Assembly plants that hang fixtures on a servo chain hoist want to steer it at the load. They need a load module with a clevis for the lower end of the hoist's chains. It holds the chains, carries and weighs the fixture, lets it turn, and puts a run/stop control and lift and float buttons within reach. Motor, brake and drive stay overhead.

In float mode the hoist follows the weight reading, so a hand on the controls or a tug on the cable must not change it. Plant fitters replace the chains and the clevis with hand tools, without opening the control box. This is a premium product: reliability comes before cost, but cost still counts.

The maker has the machine, sheet-metal and assembly shops usual in lifting gear. It buys castings, forgings, mouldings, heat treatment, coatings, electronics and standard parts.

| Subject | Target or limit |
|---|---|
| Volume | 200 a year |
| Rated load | 453 kg; each unit proof-tested at 125% |
| Off-centre fixture | module may lean 5° at rated load |
| Size | 350 high, 185 wide, 150 mm deep at most |
| Mass | 7.5 kg at most |
| Turning at rated load | half a turn each way, 3 N m at most |
| Load and safety chains | 5 x 15.1 mm, grade 80; links 25.1 x 16.9 mm outside |
| Fixture lug | 20 mm thick, 30 mm end radius, 16 mm hole |
| Stop control | flat palm operates it; takes 250 N; two normally closed contacts |
| Supply | 24 V DC, 3 A, of which 2 A for tooling |
| Hoist cable | coiled, 19-pin size 14 bayonet plug, 30 mm across |
| Cable connector | draws out at least 10 mm for service |
| Outlets | M12: two 4-pin, one 8-pin, one Ethernet |
| Weight signal | 2.5 V plus 10 mV/kg |
| Surroundings | indoors, dry |

---

## What the load does to a hanging column

The rated load is 453 × 9.81 = 4,444 N, and the proof load 5,555 N. An off-centre fixture is harder on the parts. At 5° of lean the chain pulls sideways with 4,444 × sin 5° = 387 N, at the links' contact 308 mm above the fork tips. The bending moment grows downwards:

- at the load cell's lower face, 182 mm below: 70 N m
- at the clevis joint, 227 mm below: 88 N m

So the column must be short, and the weighing element must tolerate bending.

## Keeping hands out of the weight reading

The column runs from the chain nest through swivel and load cell to the clevis. The box surrounds the cell but hangs from the swivel housing above it. Vertical forces from hand and cable then go to the chains without passing through the cell. A sideways push can still twist the cell, because the swivel turns freely and the fixture's inertia resists.

| Choice | Taken | Alternative and why it loses |
|---|---|---|
| Box | on the fixed side of the cell | On the live side, a 50 N cable pull reads as 5 kg |
| Cell | pancake, 50 x 23 mm | An S-shaped cell about 75 mm tall makes the module 318 − 23 + 75 = 370 mm high |
| Swivel | thrust ball bearing | A plain washer at friction 0.15 drags 4,444 × 0.01375 × 0.15 = 9 N m |
| Stem joints | two pins in side notches | One 6.2 mm cross hole leaves 102 mm² of the stem; notches leave 145 mm² |
| Box walls | folded sheet | Moulded or cast halves need two tools for 200 sets a year |

The smallest gap between live and fixed metal is 1 mm, round the cell's rim and the catch's lip. The clevis has 2.3 mm to the bottom plate's 49 mm hole.

## From chain to fixture

**Nest.** The load chain's last link lies in a pocket and bears on its roof. The roof must pass between the first and third links, which leave 6.2 mm at the slot's edges; it is 5.5 mm thick there. An M6 bolt keeps the link in. The safety chain has its own slot and shoulder bolt. That bolt shears at about 2 × 27.3 mm² × 750 MPa = 41 kN, above the chain's 31 kN.

**Swivel.** A headed shaft carries a 51104 bearing, 20 x 35 x 10 mm. Its static rating of about 27 kN is six times the load. A bronze bush takes side load and a lip seal closes the neck. A brass lid below leaves 0.3 mm end play and carries the shaft when the chain is slack.

**Cell.** It is ordered for 10 kN, with 15 kN and 100 N m allowed without harm. Four M6 screws hold its hub to the fixed head, and four its rim to the live body. An 8 mm cross pin hangs the head in the housing.

**Catch.** With the cell alone between head and body, a broken cell would drop the fixture. So a steel sleeve screwed on the head surrounds the cell, and its lip lies 1 mm below a collar on the body. At 5° of lean and four times the rated load, 17.8 kN, the sleeve's wall is estimated at 600 MPa; hardened 42CrMo4 yields at about 900 MPa.

**Stems.** Nest and clevis each take a 15.85 mm stem, locked by two 6 mm hardened pins behind a screwed keeper. At the lower stem's root, 88 N m gives 88,000 / 391 = 225 MPa, plus 22 MPa of tension. Hence hardened 42CrMo4.

**Clevis.** The fork is 22.2 mm wide and reaches 35 mm above the bolt, so the lug's 30 mm end can swing. The 15.8 mm bolt sees 4,444 × 33 / 4 / 387 = 95 MPa with the load at mid-span.

## A box that takes a slap

Two 3 mm plates hold two folded shells, one each side of the column. The plates reach 57 mm ahead of the load line and 74 mm behind it, past the mode buttons and the sockets. The stop's crown stands 5 mm ahead of them, so a flat palm latches it.

A 250 N push there, 52.5 mm off the axis, twists the box with 13 N m, or about 90 N at each of the four flange screws. The shell's front wall would be close to yielding if its outer corner alone held it, so a liner behind its inner edge shares the push.

## Pieces and how they are made

At 200 a year, bar and sheet need no dedicated tooling.

| Pieces | Material | Process | What it asks of the shape |
|---|---|---|---|
| Nest, clevis, cell body | 42CrMo4 | turn, mill, harden | round outsides, slots open to a cutter |
| Swivel shaft | 42CrMo4 | turn, mill, harden, grind | plain steps |
| Cross bolt, safety bolt | 42CrMo4 | turn, broach, harden | thread reliefs, pilot under the hexagon |
| Swivel housing, cell head | 42CrMo4 | turn, mill, drill | bores reached from the ends |
| Bush; lid; neck ring | phosphor bronze; C360 brass; 303 stainless | turn; lid also drilled | plain round shapes |
| Catch sleeve | 42CrMo4 | turn, harden, powder coat outside | thread wide enough for the body's collar to pass |
| End plates | S355, 3 mm | laser, powder coat | flat |
| Shells, liner, carrier | S235, 2 mm | laser, fold, powder coat; shells' tab holes drilled after folding | 2 mm inside bends; relief slots beside tabs and feet |
| Keepers | S235, 2 mm | laser, blacken | flat |
| Labels, stop disc; notch seal | polycarbonate film; foam | laser | flat |
| Circuit boards | FR4 | etch, place, solder | one round, one 36 x 64 mm |

Bearing, seals, cell, pins, switches, sockets, clamps and fasteners are bought.

## Wires round a moving load

The coiled cable is clamped to the top plate. Its 30 mm plug passes a 32 mm opening and reaches a receptacle on a sliding carrier, which draws out 12 mm. Leads from the left shell cross behind the cell through grommets and a clamp.

The cell's amplifier sits in the fixed head and gives 2.5 + 4.53 = 7.03 V at rated load. An electronic fuse holds tooling to 2.5 A; with 0.1 A for a handle and 0.06 A for controls, the total stays under 3 A. All seven board plugs differ in size, so none can be swapped.

## Building and servicing

1. Join cell, body and head. Screw the catch sleeve up with thread locker until its lip meets the collar, then back five eighths of a turn. Fit amplifier and lid.
2. Grease the bearing, fit it and the shaft from below, and pin the cell into the housing.
3. Pin on the clevis and fit the top plate.
4. Slide up the bottom plate with liner and left shell, already wired.
5. Plug the remaining leads, then close the right shell.
6. Pin on the nest; fit bolts, proof-load and calibrate.

The lower keeper overlaps the bottom plate's height, so the plate has a bay in front of it. Keeper, pins and clevis come off with the box closed.

## Check against the brief

| Target | Verdict |
|---|---|
| 200 a year | met: no dedicated tooling |
| Cost | not costed; made and bought pieces have to be priced before release |
| 453 kg and 125% proof | to be tested; the cell sees 5.6 of its 15 kN |
| 5° lean | to be tested; by calculation the cell sees 70 of its 100 N m and the lower stem's root about 250 MPa, notches not counted |
| Size | met: 318 x 166 x 136 mm |
| Mass | met: 6.87 kg |
| Turning | bearing turns endlessly and drags about 0.1 N m when plumb; seal drag, a leaning load and cable twist to be tested |
| Chains, lug | met at nominal sizes; the closest fits, 0.1 mm for the safety bolt in a link 6 mm wide inside and 0.3 mm between load link and bolt, to be tried with chain |
| Stop | contacts met; palm operation to be tested, as a push off the axis also turns the free swivel; 250 N to be tested |
| Supply, weight signal | met by rating; accuracy to be tested |
| Hoist plug, outlets | met: 30 mm plug through a 32 mm opening; two 4-pin, one 8-pin and one Ethernet M12 socket |
| Connector travel | met: 12 mm |
| Reading free of hand and cable forces | to be tested; vertical forces bypass the cell, sideways ones can reach it, so the cell's order must also limit its error under side force and twist |
| Chain and clevis change, box closed | met |
| Indoors, dry | met; the box's outer joints have no gaskets and its bend reliefs stay open |

Three weak spots remain, and the third must be tested before release:

- The fixture must be centred along the bolt, because the clevis pivots one way only. At about 7° the cell reaches its bending limit.
- The nest's roof is thin because the chain's pitch fixes it. Its root stress is estimated at 260 MPa and needs a test.
- The safety chain guards against a broken load chain, and the catch against a broken cell. Everything else below the nest, from swivel to clevis, is still one path. Before release a module with its hub screws left out, so that the catch carries, is pulled to breaking at 5° of lean. It must show a hook's margin and hold 17.8 kN, four times the rated load. By the figures above, the lower stem's root would then see 4 × 247 = 990 MPa and the nest's roof 4 × 260 = 1,040 MPa, both past the 900 MPa yield. Tough steel in bending yields at the surface well before it breaks, so the pull must show whether both hold. If one does not, it needs a thicker stem or a stronger steel for the nest.

design.py (build123d, millimetres) builds the pieces and their assembly, and ends with product, the parts list, where each made piece names the folder of its shop programs. Part 1 of 2:

FILE: design.py
"""Load module of a servo chain hoist: chain nest, swivel, load cell, control enclosure and clevis."""

from collections import namedtuple
from math import acos, cos, degrees, radians, sin, tan

from build123d import *


# Heights above the fork tips
BOLT_Z = 19
CLEVIS_PINS_Z = 71.5
BOX_Z = 75.5
CELL_Z = 81.5
SLEEVE_Z = 114
LOAD_CELL_Z = 126
HEAD_Z = 145
HOUSING_Z = 167
BOX_TOP = 190.5
HOUSING_TOP = 232
NEST_Z = 236.5
NEST_PINS_Z = 249.5
HEIGHT = 318

RATED_KG = 453
SMALL_BAR, LARGE_BAR = 44.45, 57.15
LEAD_IN, TAP_RUN_OUT = 0.5, 2
CLEAR = {3: 3.4, 4: 4.5, 5: 5.5, 6: 6.6}  # ISO 273 medium clearance holes
CLINCH_HOLE = {3: 4.2, 4: 5.4, 6: 8.7}  # for self-clinching nuts and standoffs
THREAD_LEAD = 1

# Pin lock of nest and clevis: two hardened ISO 8734 pins lie in the notches of a stem, behind a keeper
SOCKET_D, STEM_D, SOCKET_LEAD = 16, 15.85, 1
STEM_PAST_PINS, SOCKET_PAST_PINS = 10, 11
PIN_D, PIN_L, PIN_X = 6, 30, 8
PIN_HOLE, PIN_HOLE_L, PIN_LEAD, NOTCH_D, KNOCK_OUT_D = 6.1, 30.2, 0.3, 6.2, 3
KEEPER_W, KEEPER_H, KEEPER_T, KEEPER_SCREW = 24, 12, 2, 5
KEEPER_SEAT, KEEPER_SEAT_H = 18.5, 12.5

# Chain nest for 5 x 15.1 grade 80 chain to EN 818-7, whose links are 6 wide inside and 16.9 outside
NEST_L = HEIGHT - NEST_Z
NEST_PINS = NEST_PINS_Z - NEST_Z
CONE_L, CONE_ANGLE = 16, 30
RING_AT, RING_BORE, RING_CORD, RING_GROOVE_W = 59.5, 40, 2.5, 3.5
CHAIN_SIDE = 15  # the slots open to the right rear
# The load chain's last link bears on the pocket's roof, which is thin enough to pass under its third link
POCKET_AT, POCKET_W, POCKET_L, POCKET_FLOOR = 63.5, 17.5, 26, -3
POCKET_R = 1.5  # root of the loaded roof, inside the corner that the link's round wire leaves free
LINK_SLOT_W, UPPER_SLOT_L, UPPER_SLOT_END = 6, 16, -10.5
LOWER_SLOT_END, LOWER_SLOT_FLOOR = 33.5, 5.5  # last link of the safety chain
RECESS_END, RECESS_FLOOR = 79, 11.5  # its second link, which stays clear of the roof
ChainBolt = namedtuple("ChainBolt", "thread x z seat counterbore hole hole_end end")
# The safety chain pulls straight, past the load chain, along the line from the cross bolt through its own bolt
SAFETY_BOLT = ChainBolt(thread=5, x=15, z=44, seat=-7, counterbore=9, hole=6, hole_end=7, end=13)
# The load chain's bolt crosses the middle of the last link, which cannot roll over it; only the pocket's far wall is tapped
LOAD_BOLT = ChainBolt(thread=6, x=5.8, z=POCKET_AT + 0.5, seat=11, counterbore=11, hole=CLEAR[6], hole_end=-POCKET_W / 2, end=-15.5)
SAFETY_EXIT_D = 7  # spot face where the safety bolt's thread comes out

# Safety chain bolt: its plain shank bears in both walls of the slot, and shears at 41 kN against the chain's 31
SAFETY_HEAD_D, SAFETY_HEAD_H = 8.5, 4.5
SAFETY_SHANK_D, SAFETY_SHANK_L, SAFETY_L = SAFETY_BOLT.hole - 0.1, 13.5, SAFETY_BOLT.end - SAFETY_BOLT.seat
SAFETY_PITCH, SAFETY_RELIEF_D, SAFETY_RELIEF_W = 0.8, 3.8, 1.5
SAFETY_HEX, SAFETY_HEX_L, SAFETY_HEX_PILOT, SAFETY_HEX_PILOT_L = 4, 2.8, 4.1, 3.8  # 4 mm key

# Swivel housing
HOUSING_L = HOUSING_TOP - HOUSING_Z
HOUSING_CHAMFER = 4.5
PLATE_T = 3
FLANGE_H = BOX_TOP - PLATE_T - HOUSING_Z
FLANGE_D, FLANGE_W, FLANGE_Y = 86, 62, 38
FLANGE_SCREWS = [(x, y) for x in (-22.3, 22.3) for y in (-29.5, 29.5)]
FLANGE_TAP_L = 12
PILOT_D, SPIGOT_L = 46, 22
CELL_PIN_D, CELL_PIN_L, CELL_PIN_AT = 8, 70, 11  # carries and clocks the cell; the liner keeps it in
HOUSING_PIN_HOLE, HOUSING_PIN_HOLE_L, HEAD_PIN_HOLE, LID_PIN_HOLE = 8.1, 70.2, 8.3, 8.3
LINER_SCREW_X, LINER_TAP_L = 12, 8
BEARING_BORE, BEARING_D, BEARING_H, WASHER_T = 20, 35, 10, 3  # thrust ball bearing 51104
BEARING_R = 0.3  # its washers' corners to ISO 104, and the largest radius that their seats may have
BALL_D, BALL_COUNT = 5.5, 13
CHAMBER_D, CHAMBER_MOUTH, CHAMBER_LEAD = 36, 37, 1.4
BEARING_SEAT_L, SHOULDER_AT = 4, 45
BUSH_D, BUSH_L, WEB_AT, WEB_T, WEB_BORE = 24, 12.5, 58, 2, 21
NECK_D, NECK_H = 28.5, 3
NECK_SEAT, NECK_SPIGOT_L, NECK_BORE, WIPER_D, WIPER_H = 25, 4.5, 16.5, 22, 4
PRESS, SLIP, RUNNING, END_PLAY = 0.07, 0.05, 0.05, 0.3  # interference and plays
JOURNAL_D = BEARING_BORE - PRESS - RUNNING  # the bush closes by its interference

# Thrust lid and swivel shaft
LID_Z, LID_L, LID_PLAY = HOUSING_Z + 1, 27, 0.1
LID_RING_BORE, LID_RING_CORD, LID_GROOVE_D, LID_GROOVE_W = 33, 1.5, 33.6, 2
LID_RINGS = (2.5, LID_L - 2.5)
CELL_PIN_Z = HOUSING_Z + CELL_PIN_AT
SHAFT_Z = LID_Z + LID_L + END_PLAY
BEARING_Z = HOUSING_Z + SHOULDER_AT - BEARING_H
SHAFT_HEAD_D, SHAFT_HEAD_H = 32, BEARING_Z - SHAFT_Z
JOURNAL_END = HOUSING_Z + WEB_AT + 1 - SHAFT_Z
SHAFT_PINS = NEST_PINS_Z - SHAFT_Z
SHAFT_L = SHAFT_PINS + STEM_PAST_PINS

# Red catch sleeve: screwed on the cell head, it guards the load cell, and its lip holds the cell body's collar if the cell breaks.
# Its 2 1/4-16 UN thread is cut on the head's bar, and lets the collar pass
SLEEVE_D, SLEEVE_BORE, SLEEVE_THREAD_L, SLEEVE_PITCH = 62, 57.4, 6, 25.4 / 16
SLEEVE_H = HEAD_Z + SLEEVE_THREAD_L - SLEEVE_Z
LIP_BORE, LIP_H, LIP_R, CATCH_GAP = 51.4, 7, 0.8, 1

# Load cell: a sealed pancake cell, its hub screwed to the cell head and its rim to the cell body.
# Ordered for 10 kN, 15 kN and 100 N m without harm, and 30 kN before it breaks
LOAD_CELL_D, LOAD_CELL_H = 50, 23
HUB_SEAT, HUB_H, CENTRING_D, CENTRING_L = 32, 3.5, 25, 2.5
CELL_SCREW, CELL_TAP_L, HUB_PCD, RIM_PCD = 6, 10, 20, 38
HUB_SCREW_L, RIM_SCREW_L, RIM_COUNTERBORE, RIM_COUNTERBORE_L = 12, 45, 11, 7.5
HUB_SCREWS, RIM_SCREWS = ([(pcd / 2 * cos(radians(a)), pcd / 2 * sin(radians(a))) for a in range(45, 360, 90)] for pcd in (HUB_PCD, RIM_PCD))

# Cell head: the fixed end, which holds the amplifier
HEAD_H = HOUSING_Z - HEAD_Z
HEAD_L = HEAD_H + SPIGOT_L
HEAD_FLATS = 55
HUB_AT = LOAD_CELL_Z + LOAD_CELL_H - HEAD_Z
RIM_GAP, HEAD_FLOOR_T, LEAD_HOLE = 1, 5, 6  # the head overhangs the cell's rim and nowhere touches it
WIRE_ROOM_D, WIRE_ROOM_AT, BOARD_ROOM_D, LEDGE_AT = 31, HUB_AT + HEAD_FLOOR_T, 34, 19
LID_AT, LID_SEAT_L = LID_Z - HEAD_Z, 4.3
GLAND_AT, GLAND_THREAD, GLAND_L = 13.5, 8, 13
GLAND_Z = HEAD_Z + GLAND_AT
AMPLIFIER_D, BOARD_T, WIRE_HOLE, LEAD_D = 33, 1.6, 0.8, 3
# Both leads are soldered in: the cell's has four cores and a screen, the output's four cores, so they cannot change places
BRIDGE_PADS = [(0, y) for y in (4, 2, 0, -2, -4)]
OUTPUT_PADS = [(3.5, y) for y in (3, 1, -1, -3)]

# Cell body: the live end, with the stem for the clevis
CELL_D, WAIST_D, COLLAR_D = 51, 49.4, 55  # the sleeve's lip passes the body and lies round its waist, under the collar
WAIST_AT, COLLAR_AT = SLEEVE_Z - CATCH_GAP - CELL_Z, SLEEVE_Z + LIP_H + CATCH_GAP - CELL_Z
CELL_TOP = LOAD_CELL_Z - CELL_Z
CELL_PILOT_D, CELL_PILOT_L = CENTRING_D - 0.1, 2
CELL_PINS = CLEVIS_PINS_Z - CELL_Z
STUD_END = CELL_PINS - STEM_PAST_PINS

# Clevis and its 5/8 inch shoulder bolt with a 1/2-20 UNF thread
CLEVIS_L = CELL_Z - 0.5  # it hangs on its pins, clear of the cell
FORK_W, FORK_L, FORK_R, FORK_CHAMFER = 22.2, 54.3, 6.5, 1.6
CHEEK_FLAT, CHEEK_FLAT_L, RUN_OUT_R = 21.5, 39, 6.5
BOLT_HOLE, SHOULDER_D, SHOULDER_L = 16, 15.8, 44.5
BOLT_HEAD_D, BOLT_HEAD_H = 22.2, 9.5
BOLT_THREAD, BOLT_PITCH, BOLT_L = 12.7, 25.4 / 20, 63.5
BOLT_RELIEF_D, BOLT_RELIEF_W = 11, 1.5
BOLT_HEX, BOLT_HEX_L, BOLT_HEX_PILOT, BOLT_HEX_PILOT_L = 7.94, 5, 8.1, 6.5  # 5/16 inch key
SPLIT_PIN_AT, SPLIT_PIN_HOLE = 57.5, 3.2
NUT_FLATS, NUT_H = 19.05, 7.9

# End plates
PLATE_W, PLATE_R = 162.5, 22
PLATE_FRONT, PLATE_REAR = -57, 74
TOP_HOLE, BOTTOM_HOLE = 58, 49  # the cell body does not pass the lower one
KEEPER_BAY_W, KEEPER_BAY_L = 28, 35  # lets the keeper and its screw out, to change the clevis
SHELL_SETTING = 1.5  # slots: each shell is pushed back until its front wall bears on the liner
LINER_SCREW_HOLE = 5.5  # wide, for M4 screws across bends
BOTTOM_OPENINGS = [((47, 56, 11.5), (25.5, 62.5, 5)), ((57.5, 40.5, 3.5), (50, 34.5, 2.5))]  # for tooling cables
# The coil cable's size 14 plug, 30 across, passes the upper openings. The cable runs from the left clamp, slantwise
# down through the left opening and behind the liner, to a right-angle plug on the receptacle
TOP_OPENINGS = [((47, 52, 16), (25.5, 62.5, 5), (53, 37, 5))]

# Folded shells, liner and carrier
SHEET_T, BEND_R = 2, 2
CORNER_R = BEND_R + SHEET_T
SLIT_W, SLIT_L = 2, 6  # bend reliefs
SHELL_X, WINDOW_X = 80.4, 27.8
SHELL_Z = BOX_Z + PLATE_T
SHELL_H = BOX_TOP - PLATE_T - SHELL_Z
FRONT_Y, REAR_Y = -36, 32
MIDDLE_Y = (FRONT_Y + REAR_Y) / 2
TAB_L, TAB_W = 26, REAR_Y - FRONT_Y - 2 * (CORNER_R + SLIT_W)
TAB_NOTCH_W, TAB_NOTCH_X = 19, 69.5
SHELL_SCREWS = [(69.5, MIDDLE_Y - 19), (69.5, MIDDLE_Y + 19)]
CLAMP_SCREW_X, CLAMP_X, CLAMP_BAND_T = 63.6, 45.4, 0.8
FOOT_SCREW_X = 60.7
LINER_X, LINER_FRONT, LINER_H = 34, FRONT_Y + SHEET_T, SHELL_H - 0.5
LINER_REAR = FLANGE_Y + SHEET_T
REAR_WINDOW_X = LINER_X + 0.3  # the rear walls close on the liner
FOOT_W, FOOT_X, GLAND_NOTCH_W = 16, 68, 14
GLAND_NOTCH_L = SHELL_Z + LINER_H - GLAND_Z
NOTCH_SEAL_W, NOTCH_SEAL_T, NOTCH_SEAL_HOLE = GLAND_NOTCH_W + 6, 2, 11.5
LINER_WINDOW_W, LINER_WINDOW_H, LINER_WINDOW_Z = 46, 46, 146
LINER_SCREWS = [(x, CELL_PIN_Z) for x in (-LINER_SCREW_X, LINER_SCREW_X)]
GROMMET_Y, GROMMET_Z, GROMMET_HOLE = 17.5, 104, 20
LOOM_LEADS, LOOM_PITCH, CLIP_T, CLIP_SCREW_Z = 4, 3.2, 2, 91  # leads that lie in a row on the liner's rear wall
LOOM_W = LOOM_LEADS * LOOM_PITCH
PLUG_Z, PLUG_D, PLUG_HOLE = 140, 25.4, 22.2  # 7/8 inch knockout
CARRIER_H, CARRIER_SCREW_PITCH = 32, 19
CARRIER_FRONT, CARRIER_SCREW_Y, CARRIER_TRAVEL, CARRIER_END_X = -31, -13, 12, 38.5

# Front: switches for 16 mm panel holes, and labels
BUTTON_X, STOP_Z, LIFT_Z, FLOAT_Z = 52.5, 165, 128, 101.5
PANEL_THREAD, PANEL_HOLE, PANEL_NUT_H = 16, 16.2, 3
KEYWAY_W, KEYWAY_TO = 1.7, 17.9 - PANEL_HOLE / 2  # key recess to IEC 60947-5-1, which holds the stop switch against its reset twist
LUG_W, LUG_TO, LUG_L = 1.5, 9.5, 2  # the switch's lug in that recess
MUSHROOM_D, CROWN_D, DISC_D, BEZEL_D, LENS_D, LENS_TOP_D = 29, 25, 40.5, 18, 12.5, 10
STOP_TRAVEL, STOP_DEPTH, BUTTON_TRAVEL, BUTTON_DEPTH = 4, 28, 1.5, 23
STOP_H, MUSHROOM_H = 25.5, 12.5  # the crown stands 5 proud of the plates, so a flat palm latches it
FILM_T, LABEL_W, LABEL_Z, MODE_LABEL_H, GUIDE_LABEL_H = 0.5, 34.5, 80, 60, 106

# Rear: MIL-DTL-26482 size 14 receptacle and IEC 61076-2-101 M12 sockets
RECEPTACLE_X, RECEPTACLE_Z, RECEPTACLE_PITCH = 56, 165, 23
RECEPTACLE_BARREL_D, RECEPTACLE_HOLE = 20.9, 22  # the largest rear barrel of a size 14 box mount, and its hole in the carrier
RECEPTACLE_WINDOW, RECEPTACLE_FLANGE_T, RECEPTACLE_DEPTH = 31.5, 1.6, 11
ETHERNET_X, ETHERNET_Z = 57, 124
PORT_X, PORT_ZS, PORT_DEPTH = 56, (166, 142, 118), 12

# Terminal board on the liner's right wall, with its JST PH and PHD headers: ways, x and y on the board.
# No two headers are of one size, so no plugs can be swapped.
BOARD_Y, BOARD_Z, BOARD_W, BOARD_H, BOARD_R, STANDOFF_L = -14, 115, 36, 64, 2, 8
BOARD_HOLES, BOARD_HOLE = [(x, y) for x in (-13.5, 13.5) for y in (-26, 26)], 3.2
STANDOFFS = [(BOARD_Y + x, BOARD_Z + y) for x, y in BOARD_HOLES]
HEADERS = {
    "hoist": (20, 0, 18),
    "cell": (4, 0, 27),
    "ethernet": (5, 1, 9),
    "stop": (6, 8, -7),
    "mode": (7, 7, -16),
    "handle": (8, 0, -25),
    "tooling": (10, -9, -7),
}
HEADER_PITCH, HEADER_HOLE, HEADER_H, MATED_H = 2, 0.75, 6, 8

# Turned outlines: (diameter, z), and at a broken corner its chamfer (positive) or radius (negative)
NEST_OUTSIDE = [(SMALL_BAR, 0, -2.5), (SMALL_BAR, NEST_L - CONE_L, -3), (SMALL_BAR - 2 * CONE_L * tan(radians(CONE_ANGLE)), NEST_L, -1.5)]
NEST_INSIDE = [(SOCKET_D + 2 * SOCKET_LEAD, 0), (SOCKET_D, SOCKET_LEAD), (SOCKET_D, NEST_PINS + SOCKET_PAST_PINS)]
CLEVIS_OUTSIDE = [(SMALL_BAR, 0, FORK_CHAMFER), (SMALL_BAR, CLEVIS_L, LEAD_IN)]
CLEVIS_INSIDE = [(SOCKET_D, CLEVIS_PINS_Z - SOCKET_PAST_PINS), (SOCKET_D, CLEVIS_L - SOCKET_LEAD), (SOCKET_D + 2 * SOCKET_LEAD, CLEVIS_L)]
SHAFT_OUTSIDE = [
    (SHAFT_HEAD_D, 0, 1), (SHAFT_HEAD_D, SHAFT_HEAD_H, LEAD_IN),
    (BEARING_BORE, SHAFT_HEAD_H, -BEARING_R), (BEARING_BORE, SHAFT_HEAD_H + BEARING_SEAT_L),
    (JOURNAL_D, SHAFT_HEAD_H + BEARING_SEAT_L + 1), (JOURNAL_D, JOURNAL_END, LEAD_IN),
    (STEM_D, JOURNAL_END, -1), (STEM_D, SHAFT_L, SOCKET_LEAD),
]
HOUSING_OUTSIDE = [(FLANGE_D, 0, LEAD_IN), (FLANGE_D, FLANGE_H, LEAD_IN), (LARGE_BAR, FLANGE_H), (LARGE_BAR, HOUSING_L, HOUSING_CHAMFER)]
HOUSING_INSIDE = [
    (PILOT_D + 2 * LEAD_IN, 0), (PILOT_D, LEAD_IN), (PILOT_D, SPIGOT_L + LEAD_IN),
    (CHAMBER_MOUTH, SPIGOT_L + LEAD_IN), (CHAMBER_D, SPIGOT_L + LEAD_IN + CHAMBER_LEAD), (CHAMBER_D, SHOULDER_AT - BEARING_SEAT_L - 1),
    (BEARING_D, SHOULDER_AT - BEARING_SEAT_L), (BEARING_D, SHOULDER_AT, -BEARING_R),
    (BUSH_D, SHOULDER_AT, LEAD_IN), (BUSH_D, WEB_AT), (WEB_BORE, WEB_AT), (WEB_BORE, WEB_AT + WEB_T + 1),
]
HOUSING_MOUTH = [(NECK_SEAT, WEB_AT + WEB_T), (NECK_SEAT, HOUSING_L - LEAD_IN), (NECK_SEAT + 2 * LEAD_IN, HOUSING_L)]
BUSH_OUTSIDE = [(BUSH_D + PRESS, 0, LEAD_IN), (BUSH_D + PRESS, BUSH_L, LEAD_IN)]
BUSH_INSIDE = [(BEARING_BORE + 2 * LEAD_IN, 0), (BEARING_BORE, LEAD_IN), (BEARING_BORE, BUSH_L)]
NECK_OUTSIDE = [(NECK_SEAT - SLIP, -NECK_SPIGOT_L, LEAD_IN), (NECK_SEAT - SLIP, 0), (NECK_D, 0), (NECK_D, NECK_H)]
NECK_INSIDE = [
    (WIPER_D + 2 * LEAD_IN, -NECK_SPIGOT_L), (WIPER_D, LEAD_IN - NECK_SPIGOT_L), (WIPER_D, WIPER_H - NECK_SPIGOT_L),
    (NECK_BORE, WIPER_H - NECK_SPIGOT_L), (NECK_BORE, NECK_H),
]
LID_OUTSIDE = [(CHAMBER_D - LID_PLAY, 0, LEAD_IN), (CHAMBER_D - LID_PLAY, LID_L, LEAD_IN)]
LOAD_CELL_OUTSIDE = [
    (LOAD_CELL_D, 0, 0.3), (LOAD_CELL_D, LOAD_CELL_H - HUB_H, 0.3), (HUB_SEAT - SLIP, LOAD_CELL_H - HUB_H), (HUB_SEAT - SLIP, LOAD_CELL_H, LEAD_IN),
]
HEAD_OUTSIDE = [(LARGE_BAR, 0, THREAD_LEAD), (LARGE_BAR, HEAD_H, 0.3), (PILOT_D - SLIP, HEAD_H, -0.5), (PILOT_D - SLIP, HEAD_L, LEAD_IN)]
HEAD_UNDERSIDE = [
    (LOAD_CELL_D + 2 * RIM_GAP, 0), (LOAD_CELL_D + 2 * RIM_GAP, HUB_AT - HUB_H + RIM_GAP),
    (HUB_SEAT, HUB_AT - HUB_H + RIM_GAP, LEAD_IN), (HUB_SEAT, HUB_AT),
]
HEAD_INSIDE = [
    (WIRE_ROOM_D, WIRE_ROOM_AT), (WIRE_ROOM_D, LEDGE_AT),
    (BOARD_ROOM_D, LEDGE_AT), (BOARD_ROOM_D, LID_AT), (CHAMBER_D, LID_AT), (CHAMBER_D, LID_AT + LID_SEAT_L),
    (CHAMBER_MOUTH, LID_AT + LID_SEAT_L + CHAMBER_LEAD), (CHAMBER_MOUTH, HEAD_L - LEAD_IN), (CHAMBER_MOUTH + 2 * LEAD_IN, HEAD_L),
]
CELL_OUTSIDE = [
    (STEM_D, STUD_END, SOCKET_LEAD), (STEM_D, 0, -1), (CELL_D, 0, 0.3), (CELL_D, WAIST_AT, 0.3),
    (WAIST_D, WAIST_AT), (WAIST_D, COLLAR_AT, -0.5), (COLLAR_D, COLLAR_AT, LEAD_IN), (COLLAR_D, CELL_TOP, 0.3),
    (CELL_PILOT_D, CELL_TOP), (CELL_PILOT_D, CELL_TOP + CELL_PILOT_L, LEAD_IN),
]
SLEEVE_OUTSIDE = [(SLEEVE_D, 0, LEAD_IN), (SLEEVE_D, SLEEVE_H, LEAD_IN)]
SLEEVE_INSIDE = [
    (LIP_BORE, 0), (LIP_BORE, LIP_H), (SLEEVE_BORE, LIP_H, -LIP_R), (SLEEVE_BORE, SLEEVE_H - SLEEVE_THREAD_L),
    (LARGE_BAR, SLEEVE_H - SLEEVE_THREAD_L), (LARGE_BAR, SLEEVE_H),
]
SAFETY_OUTSIDE = [
    (SAFETY_BOLT.thread, -SAFETY_L, 0.6), (SAFETY_BOLT.thread, -SAFETY_SHANK_L), (SAFETY_SHANK_D, -SAFETY_SHANK_L, 0.2), (SAFETY_SHANK_D, 0),
    (SAFETY_HEAD_D, 0), (SAFETY_HEAD_D, SAFETY_HEAD_H, LEAD_IN),
]
BOLT_OUTSIDE = [
    (BOLT_THREAD, -BOLT_L, THREAD_LEAD), (BOLT_THREAD, -SHOULDER_L), (SHOULDER_D, -SHOULDER_L, 0.3), (SHOULDER_D, 0),
    (BOLT_HEAD_D, 0, 0.3), (BOLT_HEAD_D, BOLT_HEAD_H, 0.8),
]

# Grooves: root diameter, lower side, width
RING_GROOVE = (RING_BORE, RING_AT - RING_GROOVE_W / 2, RING_GROOVE_W)
LID_GROOVES = [(LID_GROOVE_D, z - LID_GROOVE_W / 2, LID_GROOVE_W) for z in LID_RINGS]
SAFETY_RELIEF = (SAFETY_RELIEF_D, -SAFETY_SHANK_L - SAFETY_RELIEF_W, SAFETY_RELIEF_W)
BOLT_RELIEF = (BOLT_RELIEF_D, -SHOULDER_L - BOLT_RELIEF_W, BOLT_RELIEF_W)

UPWARD = (Align.CENTER, Align.CENTER, Align.MIN)
DOWNWARD = (Align.CENTER, Align.CENTER, Align.MAX)


def half_section(outline):
    """The face between the z axis and a turned outline."""
    with BuildSketch(Plane.XZ) as section:
        Polygon((0, outline[0][1]), *[(d / 2, z) for d, z, *_ in outline], (0, outline[-1][1]), align=None)
        for d, z, size in (corner for corner in outline if len(corner) == 3):
            corner = section.vertices().sort_by_distance((d / 2, z, 0))[0]
            if size > 0:
                chamfer(corner, size)
            else:
                fillet(corner, -size)
    return section.sketch


def groove_section(root_d, z, width):
    """The section of a groove that is open outward."""
    with BuildSketch(Plane.XZ) as section:
        with Locations((root_d / 2, z)):
            Rectangle(10, width, align=Align.MIN)
    return section.sketch


def folded_section(corners, bends):
    """The section of folded sheet; bends are pairs of an outer and an inner corner."""
    with BuildSketch() as section:
        Polygon(*corners, align=None)
        for outer, inner in bends:
            fillet(section.vertices().sort_by_distance((*corners[inner], 0))[0], BEND_R)
            fillet(section.vertices().sort_by_distance((*corners[outer], 0))[0], CORNER_R)
    return section.sketch


def pin_lock_room():
    """What a pin lock takes out of its bar: keeper seat, pin holes, knock-out holes and screw hole."""
    with BuildPart() as room:
        seat = Plane.XZ.offset(KEEPER_SEAT)
        with BuildSketch(seat):
            Rectangle(SMALL_BAR, KEEPER_SEAT_H)
        extrude(amount=SMALL_BAR / 2)
        for diameter, depth in ((PIN_HOLE, PIN_HOLE_L), (KNOCK_OUT_D, SMALL_BAR)):
            with BuildSketch(seat):
                with GridLocations(2 * PIN_X, 0, 2, 1):
                    Circle(diameter / 2)
            extrude(amount=-depth)
        with Locations(seat):
            with GridLocations(2 * PIN_X, 0, 2, 1):
                Cone(PIN_HOLE / 2, PIN_HOLE / 2 + PIN_LEAD, PIN_LEAD, align=DOWNWARD)
        with BuildSketch(seat):
            Circle(KEEPER_SCREW / 2)
        extrude(amount=-KEEPER_SEAT)
    return room.part


def stem_notches(z):
    with BuildSketch(Plane.XZ) as notches:
        with Locations((-PIN_X, z), (PIN_X, z)):
            Circle(NOTCH_D / 2)
    return notches.sketch


# ---------------------------------------------------------------- load column


def make_chain_nest():
    """The chain slots open toward +x."""
    with BuildPart() as nest:
        revolve(half_section(NEST_OUTSIDE), Axis.Z)
        revolve(half_section(NEST_INSIDE), Axis.Z, mode=Mode.SUBTRACT)
        revolve(groove_section(*RING_GROOVE), Axis.Z, mode=Mode.SUBTRACT)
        with BuildSketch(Plane.YZ.offset(POCKET_FLOOR)):
            with Locations((0, POCKET_AT)):
                SlotOverall(POCKET_L, POCKET_W, rotation=90)
        extrude(amount=SMALL_BAR, mode=Mode.SUBTRACT)
        fillet(nest.faces().filter_by(Plane.YZ)[0].edges(), POCKET_R)
        with BuildSketch(Plane.YZ.offset(RECESS_FLOOR)):
            with Locations((0, RECESS_END - POCKET_L / 2)):
                SlotOverall(POCKET_L, POCKET_W, rotation=90)
        extrude(amount=SMALL_BAR, mode=Mode.SUBTRACT)
        with BuildSketch(Plane.YZ.offset(LOWER_SLOT_FLOOR)):
            with Locations((0, (LOWER_SLOT_END + POCKET_AT) / 2)):
                SlotOverall(POCKET_AT - LOWER_SLOT_END, LINK_SLOT_W, rotation=90)
        extrude(amount=SMALL_BAR, mode=Mode.SUBTRACT)
        with BuildSketch(Plane.XY.offset(NEST_L)):
            with Locations((UPPER_SLOT_END + SMALL_BAR / 2, 0)):
                SlotOverall(SMALL_BAR, LINK_SLOT_W)
        extrude(amount=-UPPER_SLOT_L, mode=Mode.SUBTRACT)
        for bolt in (SAFETY_BOLT, LOAD_BOLT):
            with Locations(Plane((bolt.x, bolt.seat, bolt.z), z_dir=(0, bolt.seat, 0))):
                Cylinder(bolt.counterbore / 2, SMALL_BAR, align=UPWARD, mode=Mode.SUBTRACT)
                Cylinder(bolt.hole / 2, abs(bolt.hole_end - bolt.seat), align=DOWNWARD, mode=Mode.SUBTRACT)
                Cylinder(bolt.thread / 2, abs(bolt.end - bolt.seat), align=DOWNWARD, mode=Mode.SUBTRACT)
        with Locations(Plane((SAFETY_BOLT.x, SAFETY_BOLT.end, SAFETY_BOLT.z), z_dir=(0, 1, 0))):
            Cylinder(SAFETY_EXIT_D / 2, SMALL_BAR, align=UPWARD, mode=Mode.SUBTRACT)
        lock = pin_lock_room()
        with Locations(Location((0, 0, NEST_PINS), (0, 0, -CHAIN_SIDE))):
            add(lock, mode=Mode.SUBTRACT)
    return nest.part


def make_safety_chain_bolt():
    with BuildPart() as bolt:
        revolve(half_section(SAFETY_OUTSIDE), Axis.Z)
        revolve(groove_section(*SAFETY_RELIEF), Axis.Z, mode=Mode.SUBTRACT)
        with BuildSketch(Plane.XY.offset(SAFETY_HEAD_H)):
            Circle(SAFETY_HEX_PILOT / 2)
        extrude(amount=-SAFETY_HEX_PILOT_L, mode=Mode.SUBTRACT)
        extrude(hexagon(SAFETY_HEX, SAFETY_HEAD_H), -SAFETY_HEX_L, mode=Mode.SUBTRACT)
    return bolt.part


def make_swivel_shaft():
    with BuildPart() as shaft:
        revolve(half_section(SHAFT_OUTSIDE), Axis.Z)
        extrude(stem_notches(SHAFT_PINS), STEM_D, both=True, mode=Mode.SUBTRACT)
    return shaft.part


def make_swivel_housing():
    with BuildPart() as housing:
        revolve(half_section(HOUSING_OUTSIDE), Axis.Z)
        with BuildSketch():
            Circle(FLANGE_D)
            Rectangle(FLANGE_W, 2 * FLANGE_Y, mode=Mode.SUBTRACT)
        extrude(amount=FLANGE_H, mode=Mode.SUBTRACT)
        revolve(half_section(HOUSING_INSIDE), Axis.Z, mode=Mode.SUBTRACT)
        revolve(half_section(HOUSING_MOUTH), Axis.Z, mode=Mode.SUBTRACT)
        for diameter, depth in ((6, FLANGE_H), (CLEAR[6], FLANGE_H - FLANGE_TAP_L)):
            with BuildSketch():
                with Locations(*FLANGE_SCREWS):
                    Circle(diameter / 2)
            extrude(amount=depth, mode=Mode.SUBTRACT)
        rear_flat = Plane.XZ.offset(-FLANGE_Y).shift_origin((0, FLANGE_Y, CELL_PIN_AT))
        with BuildSketch(rear_flat):
            Circle(HOUSING_PIN_HOLE / 2)
        extrude(amount=HOUSING_PIN_HOLE_L, mode=Mode.SUBTRACT)
        with BuildSketch(rear_flat):
            with GridLocations(2 * LINER_SCREW_X, 0, 2, 1):
                Circle(4 / 2)
        extrude(amount=LINER_TAP_L, mode=Mode.SUBTRACT)
    return housing.part


def make_bush():
    with BuildPart() as bush:
        revolve(half_section(BUSH_OUTSIDE), Axis.Z)
        revolve(half_section(BUSH_INSIDE), Axis.Z, mode=Mode.SUBTRACT)
    return bush.part


def make_neck_ring():
    with BuildPart() as ring:
        revolve(half_section(NECK_OUTSIDE), Axis.Z)
        revolve(half_section(NECK_INSIDE), Axis.Z, mode=Mode.SUBTRACT)
    return ring.part


def make_thrust_lid():
    """Seals the amplifier below the cell pin and the bearing above it, and carries the shaft when the chain is slack."""
    with BuildPart() as lid:
        revolve(half_section(LID_OUTSIDE), Axis.Z)
        for groove in LID_GROOVES:
            revolve(groove_section(*groove), Axis.Z, mode=Mode.SUBTRACT)
        with BuildSketch(Plane.XZ):
            with Locations((0, CELL_PIN_Z - LID_Z)):
                Circle(LID_PIN_HOLE / 2)
        extrude(amount=CHAMBER_D, both=True, mode=Mode.SUBTRACT)
    return lid.part


def make_cell_head():
    with BuildPart() as head:
        revolve(half_section(HEAD_OUTSIDE), Axis.Z)
        revolve(half_section(HEAD_UNDERSIDE), Axis.Z, mode=Mode.SUBTRACT)
        revolve(half_section(HEAD_INSIDE), Axis.Z, mode=Mode.SUBTRACT)
        with BuildSketch():
            Circle(LEAD_HOLE / 2)
            with Locations(*HUB_SCREWS):
                Circle(CLEAR[CELL_SCREW] / 2)
        extrude(amount=WIRE_ROOM_AT, mode=Mode.SUBTRACT)
        with BuildSketch():
            Circle(LARGE_BAR)
            Rectangle(HEAD_FLATS, 2 * LARGE_BAR, mode=Mode.SUBTRACT)
        extrude(amount=HEAD_H, mode=Mode.SUBTRACT)
        with BuildSketch(Plane.YZ):
            with Locations((0, GLAND_AT)):
                Circle(GLAND_THREAD / 2)
        extrude(amount=LARGE_BAR, mode=Mode.SUBTRACT)
        with BuildSketch(Plane.XZ):
            with Locations((0, CELL_PIN_Z - HEAD_Z)):
                Circle(HEAD_PIN_HOLE / 2)
        extrude(amount=LARGE_BAR, both=True, mode=Mode.SUBTRACT)
    return head.part


def make_cell_body():
    with BuildPart() as cell:
        revolve(half_section(CELL_OUTSIDE), Axis.Z)
        for diameter, depth in ((CLEAR[CELL_SCREW], CELL_TOP), (RIM_COUNTERBORE, RIM_COUNTERBORE_L)):
            with BuildSketch():
                with Locations(*RIM_SCREWS):
                    Circle(diameter / 2)
            extrude(amount=depth, mode=Mode.SUBTRACT)
        extrude(stem_notches(CELL_PINS), STEM_D, both=True, mode=Mode.SUBTRACT)
    return cell.part


def make_catch_sleeve():
    with BuildPart() as sleeve:
        revolve(half_section(SLEEVE_OUTSIDE), Axis.Z)
        revolve(half_section(SLEEVE_INSIDE), Axis.Z, mode=Mode.SUBTRACT)
    return sleeve.part


def make_clevis():
    with BuildPart() as clevis:
        revolve(half_section(CLEVIS_OUTSIDE), Axis.Z)
        revolve(half_section(CLEVIS_INSIDE), Axis.Z, mode=Mode.SUBTRACT)
        with BuildSketch(Plane.XZ):
            RectangleRounded(FORK_W, 2 * FORK_L, FORK_R)
            with Locations((CHEEK_FLAT, 0)):
                RectangleRounded(FORK_W, 2 * (CHEEK_FLAT_L + RUN_OUT_R), RUN_OUT_R, align=(Align.MIN, Align.CENTER))
        extrude(amount=SMALL_BAR, both=True, mode=Mode.SUBTRACT)
        with BuildSketch(Plane.YZ):
            with Locations((0, BOLT_Z)):
                Circle(BOLT_HOLE / 2)
        extrude(amount=SMALL_BAR, both=True, mode=Mode.SUBTRACT)
        lock = pin_lock_room()
        with Locations((0, 0, CLEVIS_PINS_Z)):
            add(lock, mode=Mode.SUBTRACT)
    return clevis.part


def make_keeper():
    with BuildPart() as keeper:
        with BuildSketch():
            RectangleRounded(KEEPER_W, KEEPER_H, 2)
            Circle(CLEAR[KEEPER_SCREW] / 2, mode=Mode.SUBTRACT)
        extrude(amount=KEEPER_T)
    return keeper.part


def make_cross_bolt():
    with BuildPart() as bolt:
        revolve(half_section(BOLT_OUTSIDE), Axis.Z)
        revolve(groove_section(*BOLT_RELIEF), Axis.Z, mode=Mode.SUBTRACT)
        with BuildSketch(Plane.XY.offset(BOLT_HEAD_H)):
            Circle(BOLT_HEX_PILOT / 2)
        extrude(amount=-BOLT_HEX_PILOT_L, mode=Mode.SUBTRACT)
        with BuildSketch(Plane.XY.offset(BOLT_HEAD_H)):
            RegularPolygon(BOLT_HEX / 2, 6, major_radius=False)
        extrude(amount=-BOLT_HEX_L, mode=Mode.SUBTRACT)
        with BuildSketch(Plane.YZ):
            with Locations((0, -SPLIT_PIN_AT)):
                Circle(SPLIT_PIN_HOLE / 2)
        extrude(amount=BOLT_THREAD, both=True, mode=Mode.SUBTRACT)
    return bolt.part


# ---------------------------------------------------------------- enclosure


def teardrop(large, small):
    """Two circles (x, y, radius) joined by their tangents."""
    a, b = Vector(large[:2]), Vector(small[:2])
    lean = degrees(acos((large[2] - small[2]) / (b - a).length))
    right, left = ((b - a).normalized().rotate(Axis.Z, turn) for turn in (-lean, lean))
    with BuildSketch() as drop:
        Polygon(a + right * large[2], b + right * small[2], b + left * small[2], a + left * large[2], align=None)
        for x, y, radius in (large, small):
            with Locations((x, y)):
                Circle(radius)
    return drop.sketch


def end_plate(centre_hole, openings, screw_hole, screws):
    """An opening is a large circle drawn out to one or more small ones."""
    with BuildPart() as plate:
        with BuildSketch():
            with Locations((0, (PLATE_FRONT + PLATE_REAR) / 2)):
                RectangleRounded(PLATE_W, PLATE_REAR - PLATE_FRONT, PLATE_R)
            Circle(centre_hole / 2, mode=Mode.SUBTRACT)
            for side in (-1, 1):
                for circles in openings:
                    large, *tails = [(side * x, y, radius) for x, y, radius in circles]
                    for tail in tails:
                        add(teardrop(large, tail), mode=Mode.SUBTRACT)
            with Locations(*both_sides(SHELL_SCREWS)):
                SlotCenterToCenter(SHELL_SETTING, CLEAR[6], rotation=90, mode=Mode.SUBTRACT)
        extrude(amount=PLATE_T)
        with Locations(*screws):
            Hole(screw_hole / 2)
    return plate.part


def both_sides(places):
    return [(side * x, y) for side in (-1, 1) for x, y in places]


def make_top_plate():
    return end_plate(TOP_HOLE, TOP_OPENINGS, CLEAR[6], FLANGE_SCREWS + both_sides([(CLAMP_SCREW_X, MIDDLE_Y)]))


def make_bottom_plate():
    with BuildPart() as plate:
        add(end_plate(BOTTOM_HOLE, BOTTOM_OPENINGS, LINER_SCREW_HOLE, both_sides([(FOOT_SCREW_X, MIDDLE_Y)])))
        with BuildSketch():
            RectangleRounded(KEEPER_BAY_W, KEEPER_BAY_L, 6, align=(Align.CENTER, Align.MAX))
        extrude(amount=PLATE_T, mode=Mode.SUBTRACT)
    return plate.part


# Round holes of the shells: (distance from the load line, height, diameter); in the outer wall (y, height, diameter)
LEFT_HOLES = {
    "front": [(BUTTON_X, z, PANEL_HOLE) for z in (STOP_Z, LIFT_Z, FLOAT_Z)],
    "rear": [(PORT_X, z, PANEL_HOLE) for z in PORT_ZS],
    "outer": [(MIDDLE_Y, PLUG_Z, PLUG_HOLE)],
}
RIGHT_HOLES = {
    "rear": [(ETHERNET_X, ETHERNET_Z, PANEL_HOLE)],
    "outer": [(CARRIER_SCREW_Y, RECEPTACLE_Z + way * CARRIER_SCREW_PITCH / 2, CLINCH_HOLE[4]) for way in (-1, 1)],
}
TOP_TAB_NUTS = [*SHELL_SCREWS, (CLAMP_SCREW_X, MIDDLE_Y)]


def shell(side, holes):
    """A channel with a tab at each end. The origin lies at the foot of its outer face; side is -1 left, 1 right."""

    def at(distance):
        return side * (distance - SHELL_X)

    inner, tip = -side * SHEET_T, -side * TAB_L
    plan = [(at(WINDOW_X), FRONT_Y), (0, FRONT_Y), (0, REAR_Y), (at(REAR_WINDOW_X), REAR_Y), (at(REAR_WINDOW_X), REAR_Y - SHEET_T),
            (inner, REAR_Y - SHEET_T), (inner, FRONT_Y + SHEET_T), (at(WINDOW_X), FRONT_Y + SHEET_T)]
    tabs = [(tip, 0), (0, 0), (0, SHELL_H), (tip, SHELL_H), (tip, SHELL_H - SHEET_T), (inner, SHELL_H - SHEET_T), (inner, SHEET_T), (tip, SHEET_T)]
    with BuildPart() as part:
        extrude(folded_section(plan, [(1, 6), (2, 5)]), SHELL_H, dir=(0, 0, 1))
        with BuildSketch(Plane.YZ):
            with Locations((MIDDLE_Y, SHELL_H / 2)):
                Rectangle(TAB_W, SHELL_H)
        extrude(amount=CORNER_R, both=True, mode=Mode.SUBTRACT)
        extrude(Plane.XZ.offset(-MIDDLE_Y) * folded_section(tabs, [(1, 6), (2, 5)]), TAB_W / 2, both=True)
        with BuildSketch(Plane.YZ):
            with Locations((MIDDLE_Y, SHELL_H / 2)):
                with GridLocations(TAB_W + SLIT_W, SHELL_H, 2, 2):
                    SlotOverall(2 * SLIT_L, SLIT_W, rotation=90)
            for y, z, diameter in holes["outer"]:
                with Locations((y, z - SHELL_Z)):
                    Circle(diameter / 2)
        extrude(amount=SHEET_T, both=True, mode=Mode.SUBTRACT)
        for wall, y in (("front", FRONT_Y), ("rear", REAR_Y)):
            for distance, z, diameter in holes.get(wall, []):
                with Locations(Plane((at(distance), y, z - SHELL_Z), z_dir=(0, 1, 0))):
                    Cylinder(diameter / 2, 2 * SHEET_T, mode=Mode.SUBTRACT)
        for z, nuts in ((0, SHELL_SCREWS), (SHELL_H - SHEET_T, TOP_TAB_NUTS)):
            with BuildSketch(Plane.XY.offset(z)):
                with Locations(*[(at(x), y) for x, y in nuts]):
                    Circle(CLINCH_HOLE[6] / 2)
            extrude(amount=SHEET_T, mode=Mode.SUBTRACT)
        with BuildSketch():
            with Locations((at(TAB_NOTCH_X - TAB_L / 2), MIDDLE_Y)):
                RectangleRounded(TAB_L, TAB_NOTCH_W, BEND_R)
        extrude(amount=SHEET_T, mode=Mode.SUBTRACT)
    return part.part


def stop_keyway():
    """It points up from the middle of the stop switch's hole."""
    with BuildSketch() as keyway:
        Rectangle(KEYWAY_W, KEYWAY_TO, align=(Align.CENTER, Align.MIN))
    return keyway.sketch


def make_left_shell():
    with BuildPart() as part:
        add(shell(-1, LEFT_HOLES))
        with BuildSketch(Plane.XZ.offset(-FRONT_Y)):
            with Locations((SHELL_X - BUTTON_X, STOP_Z - SHELL_Z)):
                add(stop_keyway())
        extrude(amount=-SHEET_T, mode=Mode.SUBTRACT)
    return part.part


def make_right_shell():
    with BuildPart() as part:
        add(shell(1, RIGHT_HOLES))
        with BuildSketch(Plane.XZ.offset(-REAR_Y)):
            with Locations((RECEPTACLE_X - SHELL_X, RECEPTACLE_Z - SHELL_Z)):
                RectangleRounded(RECEPTACLE_WINDOW, RECEPTACLE_WINDOW, CORNER_R)
        extrude(amount=SHEET_T, mode=Mode.SUBTRACT)
    return part.part


def make_liner():
    """Walls off the wiring in both shells, carries the terminal board, backs the front walls and keeps the cell pin in."""
    inner = LINER_X - SHEET_T
    plan = [(LINER_X, LINER_FRONT), (LINER_X, LINER_REAR), (0, LINER_REAR), (0, FLANGE_Y), (inner, FLANGE_Y), (inner, LINER_FRONT)]
    foot = [(inner, SLIT_L), (inner, 0), (FOOT_X, 0), (FOOT_X, SHEET_T), (LINER_X, SHEET_T), (LINER_X, SLIT_L)]
    with BuildPart() as liner:
        extrude(folded_section(plan, [(1, 4)]), LINER_H, dir=(0, 0, 1))
        with BuildSketch(Plane.YZ):
            with Locations((MIDDLE_Y, 0)):
                Rectangle(FOOT_W, 2 * CORNER_R)
                with GridLocations(FOOT_W + SLIT_W, 0, 2, 1):
                    SlotOverall(2 * SLIT_L, SLIT_W, rotation=90)
            with Locations((GROMMET_Y, GROMMET_Z - SHELL_Z)):
                Circle(GROMMET_HOLE / 2)
        extrude(amount=LINER_X, mode=Mode.SUBTRACT)
        extrude(Plane.XZ.offset(-MIDDLE_Y) * folded_section(foot, [(1, 4)]), FOOT_W / 2, both=True)
        with Locations((FOOT_SCREW_X, MIDDLE_Y)):
            Hole(CLINCH_HOLE[4] / 2)
        mirror(about=Plane.YZ)
        with BuildSketch(Plane.YZ):
            with Locations((0, LINER_H)):
                SlotCenterToCenter(2 * GLAND_NOTCH_L, GLAND_NOTCH_W, rotation=90)
            with Locations(*[(y, z - SHELL_Z) for y, z in STANDOFFS]):
                Circle(CLINCH_HOLE[3] / 2)
        extrude(amount=LINER_X, mode=Mode.SUBTRACT)
        with BuildSketch(Plane.XZ):
            with Locations(*[(x, z - SHELL_Z) for x, z in LINER_SCREWS]):
                Circle(LINER_SCREW_HOLE / 2)
            with Locations((0, CLIP_SCREW_Z - SHELL_Z)):
                Circle(CLINCH_HOLE[3] / 2)
            with Locations((0, LINER_WINDOW_Z - SHELL_Z)):
                RectangleRounded(LINER_WINDOW_W, LINER_WINDOW_H, CORNER_R)
        extrude(amount=-LINER_REAR, mode=Mode.SUBTRACT)
    return liner.part


def make_notch_seal():
    """Self-adhesive foam that shuts the liner's notch round the gland. The origin lies on the gland's axis."""
    with BuildPart() as seal:
        with BuildSketch():
            with Locations((0, GLAND_NOTCH_L)):
                RectangleRounded(NOTCH_SEAL_W, GLAND_NOTCH_L + NOTCH_SEAL_W / 2, 2, align=(Align.CENTER, Align.MAX))
            Circle(NOTCH_SEAL_HOLE / 2, mode=Mode.SUBTRACT)
        extrude(amount=NOTCH_SEAL_T)
    return seal.part


def make_carrier():
    """Wraps the right shell's rear corner; it slides out with the receptacle as far as its slots and the lead allow. The origin lies on the shell's outer face."""
    end = CARRIER_END_X - SHELL_X
    plan = [(SHEET_T, CARRIER_FRONT), (SHEET_T, REAR_Y + SHEET_T), (end, REAR_Y + SHEET_T), (end, REAR_Y), (0, REAR_Y), (0, CARRIER_FRONT)]
    with BuildPart() as carrier:
        extrude(folded_section(plan, [(1, 4)]), CARRIER_H / 2, both=True)
        with BuildSketch(Plane.YZ):
            with Locations((CARRIER_SCREW_Y - CARRIER_TRAVEL / 2, 0)):
                with GridLocations(0, CARRIER_SCREW_PITCH, 1, 2):
                    SlotCenterToCenter(CARRIER_TRAVEL, CLEAR[4])
        extrude(amount=SHEET_T, mode=Mode.SUBTRACT)
        with BuildSketch(Plane.XZ.offset(-REAR_Y)):
            with Locations((RECEPTACLE_X - SHELL_X, 0)):
                Circle(RECEPTACLE_HOLE / 2)
                with GridLocations(RECEPTACLE_PITCH, RECEPTACLE_PITCH, 2, 2):
                    Circle(CLINCH_HOLE[3] / 2)
        extrude(amount=-SHEET_T, mode=Mode.SUBTRACT)
    return carrier.part


def label(height, holes=()):
    with BuildPart() as film:
        with BuildSketch():
            Rectangle(LABEL_W, height, align=(Align.CENTER, Align.MIN))
            for z in holes:
                with Locations((0, z - LABEL_Z)):
                    Circle(PANEL_HOLE / 2, mode=Mode.SUBTRACT)
        extrude(amount=FILM_T)
    return film.part


def make_mode_label():
    return label(MODE_LABEL_H, (LIFT_Z, FLOAT_Z))


def make_guide_label():
    return label(GUIDE_LABEL_H)


def make_stop_disc():
    with BuildPart() as disc:
        with BuildSketch():
            Circle(DISC_D / 2)
            Circle(PANEL_HOLE / 2, mode=Mode.SUBTRACT)
            add(stop_keyway(), mode=Mode.SUBTRACT)
        extrude(amount=FILM_T)
    return disc.part


# ---------------------------------------------------------------- boards


def header_grid(ways):
    """Columns and rows of a header's pins."""
    return (ways // 2, 2) if ways > 8 else (ways, 1)


def make_terminal_board():
    with BuildPart() as board:
        with BuildSketch():
            RectangleRounded(BOARD_W, BOARD_H, BOARD_R)
            with Locations(*BOARD_HOLES):
                Circle(BOARD_HOLE / 2, mode=Mode.SUBTRACT)
            for ways, x, y in HEADERS.values():
                with Locations((x, y)):
                    with GridLocations(HEADER_PITCH, HEADER_PITCH, *header_grid(ways)):
                        Circle(HEADER_HOLE / 2, mode=Mode.SUBTRACT)
        extrude(amount=BOARD_T)
    return board.part


def make_amplifier_board():
    with BuildPart() as board:
        with BuildSketch():
            Circle(AMPLIFIER_D / 2)
            with Locations(*BRIDGE_PADS, *OUTPUT_PADS):
                Circle(WIRE_HOLE / 2, mode=Mode.SUBTRACT)
        extrude(amount=BOARD_T)
    return board.part


# ---------------------------------------------------------------- bought parts


def hexagon(across_flats, z=0):
    with BuildSketch(Plane.XY.offset(z)) as section:
        RegularPolygon(across_flats / 2, 6, major_radius=False)
    return section.sketch


def domed_screw(thread, length, head_d, head_h, rim, crown_d):
    with BuildPart() as screw:
        with BuildSketch(Plane.XZ):
            with BuildLine():
                Polyline((crown_d / 2, head_h), (0, head_h), (0, -length), (0.4 * thread, -length), (thread / 2, 0.1 * thread - length),
                         (thread / 2, 0), (head_d / 2, 0), (head_d / 2, rim))
                RadiusArc((head_d / 2, rim), (crown_d / 2, head_h), -1.1 * head_h)
            make_face()
        revolve(axis=Axis.Z)
    return screw.part


def make_button_screw(thread, length):
    """ISO 7380."""
    head_d, head_h, key = {4: (7.6, 2.2, 2.5), 5: (9.5, 2.75, 3), 6: (10.5, 3.3, 4)}[thread]
    with BuildPart() as screw:
        add(domed_screw(thread, length, head_d, head_h, 0.15 * head_h, 1.3 * key))
        extrude(hexagon(key, head_h), -0.6 * head_h, mode=Mode.SUBTRACT)
    return screw.part

def make_pan_screw():
    """ISO 7045 M3 x 6."""
    with BuildPart() as screw:
        add(domed_screw(3, 6, 5.6, 2.4, 1, 3.2))
        with BuildSketch(Plane.XY.offset(2.4)):
            Rectangle(3, 0.7)
            Rectangle(0.7, 3)
        extrude(amount=-1.5, mode=Mode.SUBTRACT)
    return screw.part


def make_cap_screw(length):
    """ISO 4762 M6, class 12.9."""
    with BuildPart() as screw:
        revolve(half_section([(6, -length, 0.6), (6, 0), (10, 0), (10, 6, 0.5)]), Axis.Z)
        extrude(hexagon(5, 6), -3.3, mode=Mode.SUBTRACT)
    return screw.part


def make_cell_pin():
    """ISO 8735, with an M5 thread to pull it by."""
    with BuildPart() as pin:
        revolve(half_section([(CELL_PIN_D, -CELL_PIN_L, 0.8), (CELL_PIN_D, 0, LEAD_IN)]), Axis.Z)
        Hole(5 / 2, 8)
    return pin.part


def make_lock_pin():
    """ISO 8734."""
    with BuildPart() as pin:
        revolve(half_section([(PIN_D, 0, 0.6), (PIN_D, PIN_L, 0.6)]), Axis.Z)
    return pin.part


def make_clinch_nut(thread):
    body_d, body_h = {3: (6.3, 1.5), 4: (7.9, 2), 6: (11, 4)}[thread]
    with BuildPart() as nut:
        Cylinder(body_d / 2, body_h, align=UPWARD)
        Cylinder(CLINCH_HOLE[thread] / 2, 0.9, align=DOWNWARD)
        Hole(thread / 2)
    return nut.part


def make_standoff():
    with BuildPart() as standoff:
        Cylinder(CLINCH_HOLE[3] / 2, STANDOFF_L, align=UPWARD)
        Hole(3 / 2)
    return standoff.part


def make_nut(thread, flats, height):
    with BuildPart() as nut:
        extrude(hexagon(flats), height)
        revolve(half_section([(0.98 * flats, 0), (1.2 * flats, 1.2), (1.2 * flats, height - 1.2), (0.98 * flats, height)]), Axis.Z, mode=Mode.INTERSECT)
        Hole(thread / 2)
    return nut.part


def make_split_pin():
    """Half-round wire. The origin lies on the bolt's axis."""
    inner, knee = 0.4, -BOLT_THREAD / 2
    tip_r, tip_angles = 10, (36, 25)  # the tips are bent to front and rear after fitting
    with BuildPart() as pin:
        with BuildLine(Plane.XZ) as path:
            leg = Line((-inner, knee), (-inner, 7))
            throat = JernArc(leg @ 1, leg % 1, 3, 45)
            eye = TangentArc(throat @ 1, (-(throat @ 1).X, (throat @ 1).Z), tangent=throat % 1)
            back = JernArc(eye @ 1, eye % 1, 3, 45)
            Line(back @ 1, (inner, knee))
        with BuildSketch(Plane.XY.offset(knee), mode=Mode.PRIVATE) as shank:
            Circle(SPLIT_PIN_HOLE / 2)
            Rectangle(2 * inner, SPLIT_PIN_HOLE, mode=Mode.SUBTRACT)
        legs = shank.sketch.faces().sort_by(Axis.X)
        sweep(legs[0], path=path.wire())
        for section, way, angle in zip(legs, (1, -1), tip_angles):
            revolve(section, Axis((0, way * tip_r, knee), (way, 0, 0)), angle)
    return pin.part


def make_o_ring(bore, cord):
    with BuildPart() as ring:
        Torus((bore + cord) / 2, cord / 2)
    return ring.part


def bearing_washer(bore, z, raceway_d):
    with BuildPart() as washer:
        with Locations((0, 0, z)):
            Cylinder(BEARING_D / 2, WASHER_T, align=UPWARD)
        Hole(bore / 2)
        chamfer(washer.edges().filter_by(GeomType.CIRCLE), BEARING_R)
        with Locations((0, 0, BEARING_H / 2)):
            Torus((BEARING_BORE + BEARING_D) / 4, raceway_d / 2, mode=Mode.SUBTRACT)
    return washer.part


def make_housing_washer():
    return bearing_washer(BEARING_BORE + 1, BEARING_H - WASHER_T, BALL_D + 0.02)


def make_shaft_washer():
    with BuildPart() as cage:
        add(bearing_washer(BEARING_BORE, 0, BALL_D - 0.3))
        with Locations((0, 0, BEARING_H / 2)):
            Cylinder(BEARING_D / 2 - 0.2, 1.5)
            Cylinder(BEARING_BORE / 2 + 0.2, 1.5, mode=Mode.SUBTRACT)
            with PolarLocations((BEARING_BORE + BEARING_D) / 4, BALL_COUNT):
                Sphere(BALL_D / 2)
    return cage.part


def make_wiper():
    with BuildPart() as wiper:
        revolve(half_section([(WIPER_D + 0.1, 0), (WIPER_D + 0.1, WIPER_H, LEAD_IN)]), Axis.Z)
        revolve(half_section([(WIPER_D - 2, 0), (WIPER_D - 2, 1.5), (STEM_D - 0.6, 3.2), (STEM_D + 0.6, WIPER_H)]), Axis.Z, mode=Mode.SUBTRACT)
    return wiper.part


def make_load_cell():
    """Its lead leaves the middle of the hub. Webs, gauges and welded seals lie inside."""
    with BuildPart() as cell:
        revolve(half_section(LOAD_CELL_OUTSIDE), Axis.Z)
        revolve(half_section([(CENTRING_D + 2 * LEAD_IN, 0), (CENTRING_D, LEAD_IN), (CENTRING_D, CENTRING_L)]), Axis.Z, mode=Mode.SUBTRACT)
        for screws, z, depth in ((RIM_SCREWS, 0, CELL_TAP_L), (HUB_SCREWS, LOAD_CELL_H, -CELL_TAP_L)):
            with BuildSketch(Plane.XY.offset(z)):
                with Locations(*screws):
                    Circle(CELL_SCREW / 2)
            extrude(amount=depth, mode=Mode.SUBTRACT)
    return cell.part


def make_gland():
    with BuildPart() as gland:
        revolve(half_section([(GLAND_THREAD, -6, LEAD_IN), (GLAND_THREAD, 0), (9.5, 0), (9.5, GLAND_L, -2)]), Axis.Z)
        extrude(hexagon(11), 3)
        extrude(hexagon(11, 5), 5.5)
        Hole(LEAD_D / 2)
    return gland.part


def make_loop_clamp():
    """Steel band in a rubber cushion. The origin lies under its screw; the loop lies toward -x."""
    x, z, outer, inner = CLAMP_X - CLAMP_SCREW_X, 8, 9.5, 5.5
    with BuildPart() as clamp:
        with BuildSketch(Plane.XZ):
            with Locations((x, z)):
                Circle(outer)
                Circle(inner, mode=Mode.SUBTRACT)
                Rectangle(outer, outer, align=(Align.MIN, Align.MAX), mode=Mode.SUBTRACT)
            with Locations((x + inner, z)):
                Rectangle(outer - inner, 4, align=(Align.MIN, Align.MAX))
            with Locations((x, 0)):
                Rectangle(4, z - inner, align=Align.MIN)
                Rectangle(2 * outer, outer, align=(Align.CENTER, Align.MAX), mode=Mode.SUBTRACT)
        extrude(amount=8, both=True)
        with BuildSketch(Plane.XZ) as band:
            leg = x + z
            Polygon((x, 0), (0, 0), (0, 2 * CLAMP_BAND_T), (leg, 2 * CLAMP_BAND_T), (leg, z), (leg - CLAMP_BAND_T, z),
                    (leg - CLAMP_BAND_T, 2 * CLAMP_BAND_T), (leg, CLAMP_BAND_T), (x, CLAMP_BAND_T), align=None)
            fillet(band.vertices().sort_by_distance((leg, 2 * CLAMP_BAND_T, 0))[0], CLAMP_BAND_T)
        extrude(amount=6, both=True)
        Cylinder(6, 2 * CLAMP_BAND_T, align=UPWARD)
        Hole(CLEAR[6] / 2)
    return clamp.part


def make_side_plug():
    """A domed cap with spring fingers."""
    with BuildPart() as plug:
        revolve(half_section([(PLUG_HOLE - 0.6, -6), (PLUG_HOLE + 0.8, -SHEET_T - 0.6), (PLUG_HOLE - 0.1, -SHEET_T), (PLUG_HOLE - 0.1, 0)]), Axis.Z)
        Hole(PLUG_HOLE / 2 - 0.6)
        with PolarLocations(PLUG_HOLE / 2, 8):
            Box(4, 4, 6, align=DOWNWARD, mode=Mode.SUBTRACT)
        with BuildSketch(Plane.XZ):
            with BuildLine():
                Polyline((0, 1.3), (0, 0), (PLUG_D / 2, 0), (PLUG_D / 2, 0.5))
                TangentArc((0, 1.3), (PLUG_D / 2, 0.5), tangent=(1, 0))
            make_face()
        revolve(axis=Axis.Z)
    return plug.part


def make_grommet():
    """Its membrane is slit, and closes on the row of leads."""
    with BuildPart() as grommet:
        Cylinder(GROMMET_HOLE / 2 + 2, 3 * SHEET_T)
        Hole(GROMMET_HOLE / 2 - 1.5)
        fillet(grommet.edges().filter_by(GeomType.CIRCLE), 1)
        revolve(groove_section(GROMMET_HOLE, -SHEET_T / 2, SHEET_T), Axis.Z, mode=Mode.SUBTRACT)
        with BuildSketch():
            Circle(GROMMET_HOLE / 2 - 1)
            SlotOverall(LOOM_W + 0.4, LEAD_D + 1, rotation=90, mode=Mode.SUBTRACT)
        extrude(amount=0.3, both=True)
    return grommet.part


def make_loom_clip():
    """A saddle that holds the leads on the liner's rear wall, off the cell's live end. The origin lies under their middle."""
    screw = CLIP_SCREW_Z - GROMMET_Z
    with BuildPart() as clip:
        with BuildSketch(Plane.YZ):
            RectangleRounded(LOOM_W + 3, 2 * LEAD_D + 3, 2)
            with Locations((screw - 4, 0)):
                Rectangle(4 - screw, CLIP_T, align=Align.MIN)
            RectangleRounded(LOOM_W, 2 * LEAD_D, 1, mode=Mode.SUBTRACT)
            Rectangle(2 * LOOM_W, 2 * LEAD_D, align=(Align.CENTER, Align.MAX), mode=Mode.SUBTRACT)
        extrude(amount=5, both=True)
        with Locations((0, screw)):
            Hole(CLEAR[3] / 2)
    return clip.part


def switch_barrel(depth, tabs):
    """The threaded barrel of a 16 mm switch, with two tabs for each contact and two for the lamp."""
    with BuildPart() as barrel:
        revolve(half_section([(14.5, 4 - depth, LEAD_IN), (14.5, -12), (PANEL_THREAD, -12, LEAD_IN), (PANEL_THREAD, 0)]), Axis.Z)
        with Locations((0, 0, -depth)):
            with PolarLocations(0.6 * tabs, tabs):
                Box(0.5, 2.8, 4, align=UPWARD)
    return barrel.part
